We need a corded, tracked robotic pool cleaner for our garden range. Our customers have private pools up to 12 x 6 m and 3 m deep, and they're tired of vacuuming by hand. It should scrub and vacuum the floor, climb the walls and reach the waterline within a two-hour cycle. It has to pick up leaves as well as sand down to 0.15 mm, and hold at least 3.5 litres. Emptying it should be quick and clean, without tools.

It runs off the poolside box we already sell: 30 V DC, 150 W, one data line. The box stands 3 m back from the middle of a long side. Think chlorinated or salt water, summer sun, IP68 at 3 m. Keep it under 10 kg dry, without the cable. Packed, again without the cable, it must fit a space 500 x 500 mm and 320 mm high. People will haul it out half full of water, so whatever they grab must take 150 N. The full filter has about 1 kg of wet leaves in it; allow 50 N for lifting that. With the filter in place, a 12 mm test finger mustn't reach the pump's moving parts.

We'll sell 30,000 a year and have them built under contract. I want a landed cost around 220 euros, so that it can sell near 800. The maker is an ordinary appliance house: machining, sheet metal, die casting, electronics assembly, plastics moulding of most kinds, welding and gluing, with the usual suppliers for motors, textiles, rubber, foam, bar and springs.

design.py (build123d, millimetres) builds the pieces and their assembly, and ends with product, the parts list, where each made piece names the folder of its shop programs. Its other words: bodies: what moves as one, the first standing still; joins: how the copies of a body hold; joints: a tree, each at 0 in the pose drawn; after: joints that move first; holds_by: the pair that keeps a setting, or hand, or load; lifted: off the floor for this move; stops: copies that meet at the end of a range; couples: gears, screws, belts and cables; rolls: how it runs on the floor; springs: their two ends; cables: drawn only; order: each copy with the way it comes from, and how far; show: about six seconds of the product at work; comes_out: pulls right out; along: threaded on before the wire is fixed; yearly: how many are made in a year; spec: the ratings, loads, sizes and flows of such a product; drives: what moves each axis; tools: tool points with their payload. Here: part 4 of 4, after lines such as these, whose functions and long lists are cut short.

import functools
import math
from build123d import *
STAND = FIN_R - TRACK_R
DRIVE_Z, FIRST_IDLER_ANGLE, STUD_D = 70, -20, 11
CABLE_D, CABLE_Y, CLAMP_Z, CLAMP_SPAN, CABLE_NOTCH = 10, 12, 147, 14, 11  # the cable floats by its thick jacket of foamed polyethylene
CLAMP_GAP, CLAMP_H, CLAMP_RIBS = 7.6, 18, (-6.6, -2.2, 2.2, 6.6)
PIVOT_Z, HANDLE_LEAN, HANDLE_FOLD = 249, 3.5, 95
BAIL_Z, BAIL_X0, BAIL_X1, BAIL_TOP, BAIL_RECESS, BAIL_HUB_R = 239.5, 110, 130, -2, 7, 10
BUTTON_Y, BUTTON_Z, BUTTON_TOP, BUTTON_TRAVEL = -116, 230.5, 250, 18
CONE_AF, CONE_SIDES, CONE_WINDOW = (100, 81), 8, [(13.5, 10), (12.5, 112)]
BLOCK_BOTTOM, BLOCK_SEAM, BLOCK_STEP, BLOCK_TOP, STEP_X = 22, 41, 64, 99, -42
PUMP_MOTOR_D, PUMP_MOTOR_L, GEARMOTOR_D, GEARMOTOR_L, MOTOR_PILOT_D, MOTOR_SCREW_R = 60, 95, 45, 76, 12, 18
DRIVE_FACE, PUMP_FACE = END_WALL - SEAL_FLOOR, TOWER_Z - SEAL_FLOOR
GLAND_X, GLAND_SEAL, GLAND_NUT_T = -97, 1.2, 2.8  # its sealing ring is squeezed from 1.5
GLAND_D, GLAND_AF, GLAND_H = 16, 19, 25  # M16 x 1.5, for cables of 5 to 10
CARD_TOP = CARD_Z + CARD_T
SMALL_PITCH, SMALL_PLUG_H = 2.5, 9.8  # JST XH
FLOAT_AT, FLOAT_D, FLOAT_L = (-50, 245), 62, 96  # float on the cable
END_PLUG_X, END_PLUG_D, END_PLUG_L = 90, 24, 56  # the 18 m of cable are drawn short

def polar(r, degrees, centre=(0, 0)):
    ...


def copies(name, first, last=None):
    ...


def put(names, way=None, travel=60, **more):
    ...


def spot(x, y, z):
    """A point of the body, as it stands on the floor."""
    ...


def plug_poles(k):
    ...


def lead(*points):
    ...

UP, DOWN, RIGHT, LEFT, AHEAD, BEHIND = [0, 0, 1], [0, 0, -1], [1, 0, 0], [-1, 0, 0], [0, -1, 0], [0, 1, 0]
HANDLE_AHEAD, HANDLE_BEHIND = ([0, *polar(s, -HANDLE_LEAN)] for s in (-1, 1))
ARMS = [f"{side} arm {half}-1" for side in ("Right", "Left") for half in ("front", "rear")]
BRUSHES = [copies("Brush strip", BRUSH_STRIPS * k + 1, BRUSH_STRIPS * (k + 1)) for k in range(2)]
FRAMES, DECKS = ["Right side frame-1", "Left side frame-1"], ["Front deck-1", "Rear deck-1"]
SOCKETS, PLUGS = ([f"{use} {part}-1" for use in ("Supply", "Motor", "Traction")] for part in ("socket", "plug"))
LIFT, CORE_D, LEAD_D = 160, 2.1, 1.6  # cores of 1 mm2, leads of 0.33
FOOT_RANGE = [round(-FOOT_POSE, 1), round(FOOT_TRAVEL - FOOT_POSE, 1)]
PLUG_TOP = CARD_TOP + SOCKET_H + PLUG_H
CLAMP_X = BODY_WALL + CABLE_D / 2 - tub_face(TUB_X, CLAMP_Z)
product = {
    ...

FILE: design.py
    # Supply: 30 V DC, 5 A, from the poolside control box, by 18 m of floating cable (plus, minus, data; 1 mm2, 0.7 ohm there and back; 75 g a metre at most) to J1 of the card.
    #   The box's off key cuts it, and the box trips on overload. With both motors at their rating the card takes 122 W: 4.6 A at 26.8 V, 137 W from the box.
    # Data: one open-drain line that the box pulls up to 30 V, so that the 1.6 V lost in the minus core don't disturb it.
    # 5 V, 20 mA, and 3.3 V, 1 mA, from the card's regulators: microcontroller, and the three-axis accelerometer that tells floor, slope and wall.
    # Pump motor: 97 W at its rating (3.6 A; its own driver holds it to 3.7 A, also at its peak torque when it starts), low-side switch Q1 with its shunt, two leads from J2.
    #   16 m3/h through a clean filter ask 45 W of its shaft, and leave 10 W of heat in the block. The card stops it while the drive is jammed.
    # Traction motor: 24 V by pulse width, 1 A (limited to 2 A), fuse F2 and reversing bridge U3 with its shunt, two leads from J3.
    "cables": [
        {"d": CABLE_D, "finish": "#dfe3e6 plastic", "through": lead(
            # a slack loop between gland and clamp keeps pull and twist off the gland
            ((GLAND_X, 0, BLOCK_STEP - 8), UP), ((GLAND_X, 0, BLOCK_STEP + GLAND_SEAL + GLAND_H), UP), ((-101.6, -8.4, 113.3), (-0.48, -0.88, 1)), ((-112.5, -28.5, 123), (-0.48, -0.88, 0)), ((-123.3, -48.8, 113.3), (-0.45, -0.88, -1)),
            ((-127.5, -57, 90), DOWN), ((-127.5, -47, 66), (0, 1, -1)), ((-127.5, -22.5, 56), BEHIND), ((-127.8, 2, 66), (0, 1, 1)), ((-128.3, CABLE_Y, 90), UP),
            ((CLAMP_X + 0.4, CABLE_Y, CLAMP_Z - 22), UP), ((CLAMP_X - (CABLE_D - CLAMP_GAP) / 2, CABLE_Y, CLAMP_Z), UP), ((CLAMP_X - 0.5, CABLE_Y, 193), UP), ((-134.7, CABLE_Y, 209.5), (-0.57, 0, 1)),
            ((-139, CABLE_Y, 226), UP), ((-139.5, 21.3, 248.5), (0, 1, 1)), ((-140.5, 44, 258), BEHIND), ((-142, 90, 245), (0, 1, -0.2)), ((-135, 134, 238), (0.5, 1, 0.1)), ((-122, 156, 232), (0.7, 1, -0.7)),
            ((-108, 175, 203), (0.1, 0.4, -1)), ((-135, 215, 81), (-0.15, 0.35, -1)), ((FLOAT_AT[0] - FLOAT_L / 2, FLOAT_AT[1], FLOAT_D / 2 - STAND), RIGHT),
            ((FLOAT_AT[0] + FLOAT_L / 2, FLOAT_AT[1], FLOAT_D / 2 - STAND), RIGHT), ((END_PLUG_X, FLOAT_AT[1], END_PLUG_D / 2 - STAND), RIGHT), ((END_PLUG_X + 30, FLOAT_AT[1], END_PLUG_D / 2 - STAND), RIGHT))},
        # its three cores and the motors' leads each lie in a service loop: the cover can lie beside the housing while the plugs go in
        *[{"d": CORE_D, "finish": f"{colour} plastic", "through": lead(
            ((GLAND_X - 2.15 * (k - 1), 0, BLOCK_STEP - 8), DOWN), ((GLAND_X - 2.3 * (k - 1), -7, 49), AHEAD), ((GLAND_X - 2.3 * (k - 1), -16, 49), AHEAD), ((-80, -28.7 - 2.3 * k, 49), RIGHT),
            ((-67.3 + 2.3 * k, -16, 49), BEHIND), ((-78 + 2 * k, -2 + 2 * k, 50), (-1, 0.5, 0)), ((x, 11, 53), (0, 1, 0.8)), ((x, 17.5, PLUG_TOP + 6.5), BEHIND), ((x, y, PLUG_TOP), DOWN))}
          for k, (colour, (x, y)) in enumerate(zip(("yellow", "black", "red"), plug_poles(0)))],
        *[{"d": CORE_D, "finish": f"{colour} plastic", "through": lead(
            ((x, y, PLUG_TOP), UP), ((x + 7, y + 2 - 2 * k, PLUG_TOP + 7), RIGHT), ((-15, 32.5, 66 - 3 * k), RIGHT), ((66, 32.5, 68 - 3 * k), RIGHT), ((76.5 - 3 * k, 32, 57.5), DOWN), ((66, 31, 47 + 3 * k), LEFT),
            ((36, 30, 47 + 3 * k), LEFT), ((*polar(PUMP_MOTOR_D / 2 - 1, 50), 47 + 3 * k), (-0.75, -0.65, 0)))}
          for k, (colour, (x, y)) in enumerate(zip(("red", "black"), plug_poles(1)))],
        *[{"d": LEAD_D, "finish": f"{colour} plastic", "through": lead(
            ((x, y, CARD_TOP + SMALL_PLUG_H), UP), ((x + 8, y - 2, 55 - 2 * k), RIGHT), ((-15, -32.5, 55 - 2.5 * k), RIGHT), ((66, -32.5, 55 - 2.5 * k), RIGHT), ((74 + 2.5 * k, -32.5, 63), UP), ((66, -32.5, 71 + 2.5 * k), LEFT),
            ((48, -32.5, 71 + 2.5 * k), LEFT), ((DRIVE_FACE - GEARMOTOR_L + 6, *polar(GEARMOTOR_D / 2, 177.5 - 6.5 * k, (0, DRIVE_Z))), BEHIND))}
          for k, (colour, (x, y)) in enumerate(zip(("blue", "brown"), plug_poles(2)))],
    ],
    "order": [
        put("Chassis tub-1"), put(DECKS, UP, 40), put(copies("Drain flap", 2), DOWN, 20), put(copies("Push-on ring", 6), DOWN, 20), put("Bush-8", RIGHT, 20), put("Bush-9", LEFT, 20),
        {"group": "front", "steps": [put("Shell-1"), put("Trim float-1", BEHIND, 170), put("Badge-1", AHEAD, 15)]},
        {"group": "rear", "steps": [put("Shell-2"), put("Trim float-2", AHEAD, 170)]},
        put("@front", AHEAD, 160), put(copies("Screw", 13, 16), path=[[0, 120, 0], [0, 0, 130]]), put("@rear", BEHIND, 160), put(copies("Screw", 17, 20), path=[[0, -120, 0], [0, 0, 130]]),
        {"group": "duct", "steps": [put("Inlet duct-1"), put("Duct cover-1", AHEAD, 70)]},
        put("@duct", UP, 240), put(copies("Screw", 21, 22), UP, 25),
        {"group": "housing", "steps": [
            put("Block housing-1"), put("Lip seal-1", RIGHT, 20), put("Lip seal-2", RIGHT, 20), put("Lip seal-3", UP, 20), put("Lip seal-4", UP, 20),
            put(["Traction motor-1", "Traction motor shaft-1"], path=[[-27, 0, 0], [0, 0, -70]]), put(copies("Sealing washer", 2), RIGHT, 25), put(copies("Motor screw", 2), RIGHT, 25),
            put(["Pump motor-1", "Pump motor shaft-1"], DOWN, 160), put(copies("Sealing washer", 3, 4), UP, 20), put(copies("Motor screw", 3, 4), UP, 20),
            put("Gland seal-1", UP, 45), put("Cable gland-1", UP, 45), put("Gland nut-1", DOWN, 30)]},
        {"group": "block", "steps": [
            put("Block cover-1"),
            {"group": "card", "steps": [put("Circuit card-1"), put(SOCKETS, UP, 10)]},
            put("@card", UP, 20), put(copies("Card screw", 4), UP, 15), put("Block O-ring-1", UP, 20), put(PLUGS, UP, 15), put("@housing", UP, 40), put(copies("Screw", 10), DOWN, 25),
            put("Pump tube-1", UP, 60), put(copies("Screw", 11, 12), UP, 95), put("Impeller-1", UP, 60), put("Motor screw-5", UP, 45), put("Flow guide-1", UP, 15)]},
        put("@block", UP, 240), put(copies("Long screw", 4), UP, 30), put("Drive shaft-1", RIGHT, 50), put("Pinion clip-1", UP, 20),
        put("Cable clamp-1", RIGHT, 20), put(copies("Screw", 23, 24), LEFT, 25),
        *[put(f"Well strip-{k}", path=[[x, 0, 0], [0, 0, 60]]) for k, x in ((1, -16), (2, 16))], put(copies("Screw", 39, 42), UP, 25),
        {"group": "foot", "steps": [put("Turning foot-1"), put("Foot spring-1", LEFT, 15)]},
        put("@foot", RIGHT, 30), put("Axle collar-1", RIGHT, 20), put("Axle collar-2", LEFT, 20),
        *[{"group": name, "steps": [put(FRAMES[k]), put([f"Bush-{n}" for n in range(k + 1, 8, 2)], out, 20)]} for k, (name, out) in enumerate((("right side", RIGHT), ("left side", LEFT)))],
        put("@right side", RIGHT, 60), put(copies("Screw", 25, 30), RIGHT, 25), put("@left side", LEFT, 60), put(copies("Screw", 31, 36), LEFT, 25),
        put("Pinion-1", RIGHT, 30), put("Pinion clip-2", UP, 20), put("Idler gear-1", RIGHT, 20), put("Idler gear-2", RIGHT, 20),
        put(copies("Gear washer", 2), RIGHT, 10), put(copies("Screw", 37, 38), RIGHT, 25),
        *[{"group": name, "steps": [put(f"Roller core-{k + 1}"), *[put(strip, RIGHT, 320) for strip in BRUSHES[k]],
                                    put(f"Roller hub-{2 * k + 1}", RIGHT, 35), put(f"Roller hub-{2 * k + 2}", LEFT, 35)]} for k, name in enumerate(("front roller", "rear roller"))],
        {"group": "drive wheel", "steps": [put("Wheel-3"), put("Wheel gear-1", LEFT, 25)]},
        put("@front roller", AHEAD, 110), put("@rear roller", BEHIND, 110),
        *[step for k in range(6) for out in [(RIGHT, LEFT)[k % 2]] for step in (put("@drive wheel" if k == 2 else f"Wheel-{k + 1}", out), put(f"Axle pin-{k + 1}", out, 70), put(f"Screw-{k + 43}", out, 65))],
        {"group": "right cover", "steps": [put("Side cover-1"), put("Side float-1", LEFT)]},
        {"group": "left cover", "steps": [put("Side cover-2"), put("Left side float-1", RIGHT)]},
        put("Track-1", RIGHT, 45), put("Track-2", LEFT, 45), put("@right cover", RIGHT), put("@left cover", LEFT),
        {"group": "basket", "steps": [
            put("Basket frame-1"), put("Floor mesh-1", UP, 140), put("Side mesh-1", path=[[-8, 0, 0], [0, 0, 140]]), put("Side mesh-2", path=[[8, 0, 0], [0, 0, 140]]),
            put("Rear mesh-1", path=[[0, -8, 3], [0, 0, 140]]), put("Front mesh-1", path=[[0, 8, 3], [0, 0, 140]]),
            {"group": "cone", "steps": [put("Basket cone-1"), *[put(f"Cone mesh-{k + 1}", [*polar(1, 360 * (k + 0.5) / CONE_SIDES), 0], 20) for k in range(CONE_SIDES)]]},
            put("@cone", UP, 140), put("Check flap-1", UP, 60), put(copies("Push-on ring", 7, 11), UP, 60)]},
        {"group": "lid", "steps": [
            put("Lid frame-1"), put("Window-1", UP, 30), put(copies("Hinge spring", 3), UP, 25), put("Bail-1", UP, 40, turn={"at": spot(0, 0, BAIL_Z), "axis": LEFT, "angle": 90}), put("Bail pin-1", RIGHT, 30), put("Bail pin-2", LEFT, 30),
            put("Button-1", UP, 30), put("Button pin-1", RIGHT, 71)]},
        {"group": "grip", "steps": [put("Grip half-1"), put("Grip half-2", HANDLE_BEHIND, 20)]},
        {"group": "handle", "steps": [
            put(ARMS[1]), put("@grip", HANDLE_AHEAD, 40), put(ARMS[3], HANDLE_BEHIND, 40),
            put(copies("Handle float", 2) + copies("Eye liner", 2), HANDLE_AHEAD), put([ARMS[0], ARMS[2]], HANDLE_AHEAD)]},
        put("@handle", UP, 60), *[put(f"Knuckle-{k}", path=[[x, 0, 0], [0, 0, 40], [0, -240, 0]]) for k, x in ((1, -60), (2, 60))], put(copies("Long screw", 5, 6), HANDLE_AHEAD, 40),
        {"group": "cartridge", "steps": [
            put("@basket"), put("@lid", UP), put(copies("Catch spring", 2), DOWN, 30), put(copies("Lid catch", 2), DOWN, 30), put("Catch pin-1", RIGHT, 45), put("Catch pin-2", LEFT, 45)]},
        put("@cartridge", path=[[0, 0, 140], [0, -370, 0]]), put("Lock pin-1", RIGHT, 95), put("Lock pin-2", LEFT, 95), put(["Cable float-1", "Cable plug-1"], UP, 40),
        # the maker presses the lock pins in first, and lowers the cartridge between them with its bail raised, as its user does
        # the cable comes with float and plug on it, and is led through the gland before the block is closed
    ],
    "show": [
        {"move": {"traction": 560, "impeller": 2160, "handle": 45}, "seconds": 2, "steady": True},
        {"move": {"traction": 510, "impeller": 2700, "turning foot": FOOT_RANGE[0]}, "seconds": 0.5, "steady": True},
        {"move": {"traction": 560, "impeller": 3240, "turning foot": 0}, "seconds": 0.5, "steady": True},
        {"move": {"traction": 840, "impeller": 4320, "handle": HANDLE_FOLD - HANDLE_LEAN}, "seconds": 1, "steady": True},
        {"move": {"button": BUTTON_TRAVEL}, "seconds": 0.3}, {"move": {"bail": 90}, "seconds": 0.6}, {"move": {"cartridge": LIFT}, "seconds": 1.5},
    ],
    "spec": {"size": [420, 410, None], "grams": 9000, "volts": 30, "watts": 150, "ip": 68, "depth_m": 3, "use": "outdoor, wet", "rpm": 2800,
             "loads": [{"on": "Grip half-1", "newtons": 150, "way": UP}, {"on": "Bail-1", "newtons": 50, "way": UP}, {"on": "Basket frame-1", "newtons": 50, "way": DOWN},
                       {"joint": "handle", "newtons": 100}, {"joint": "traction", "newton_metres": 3.5}]},
}
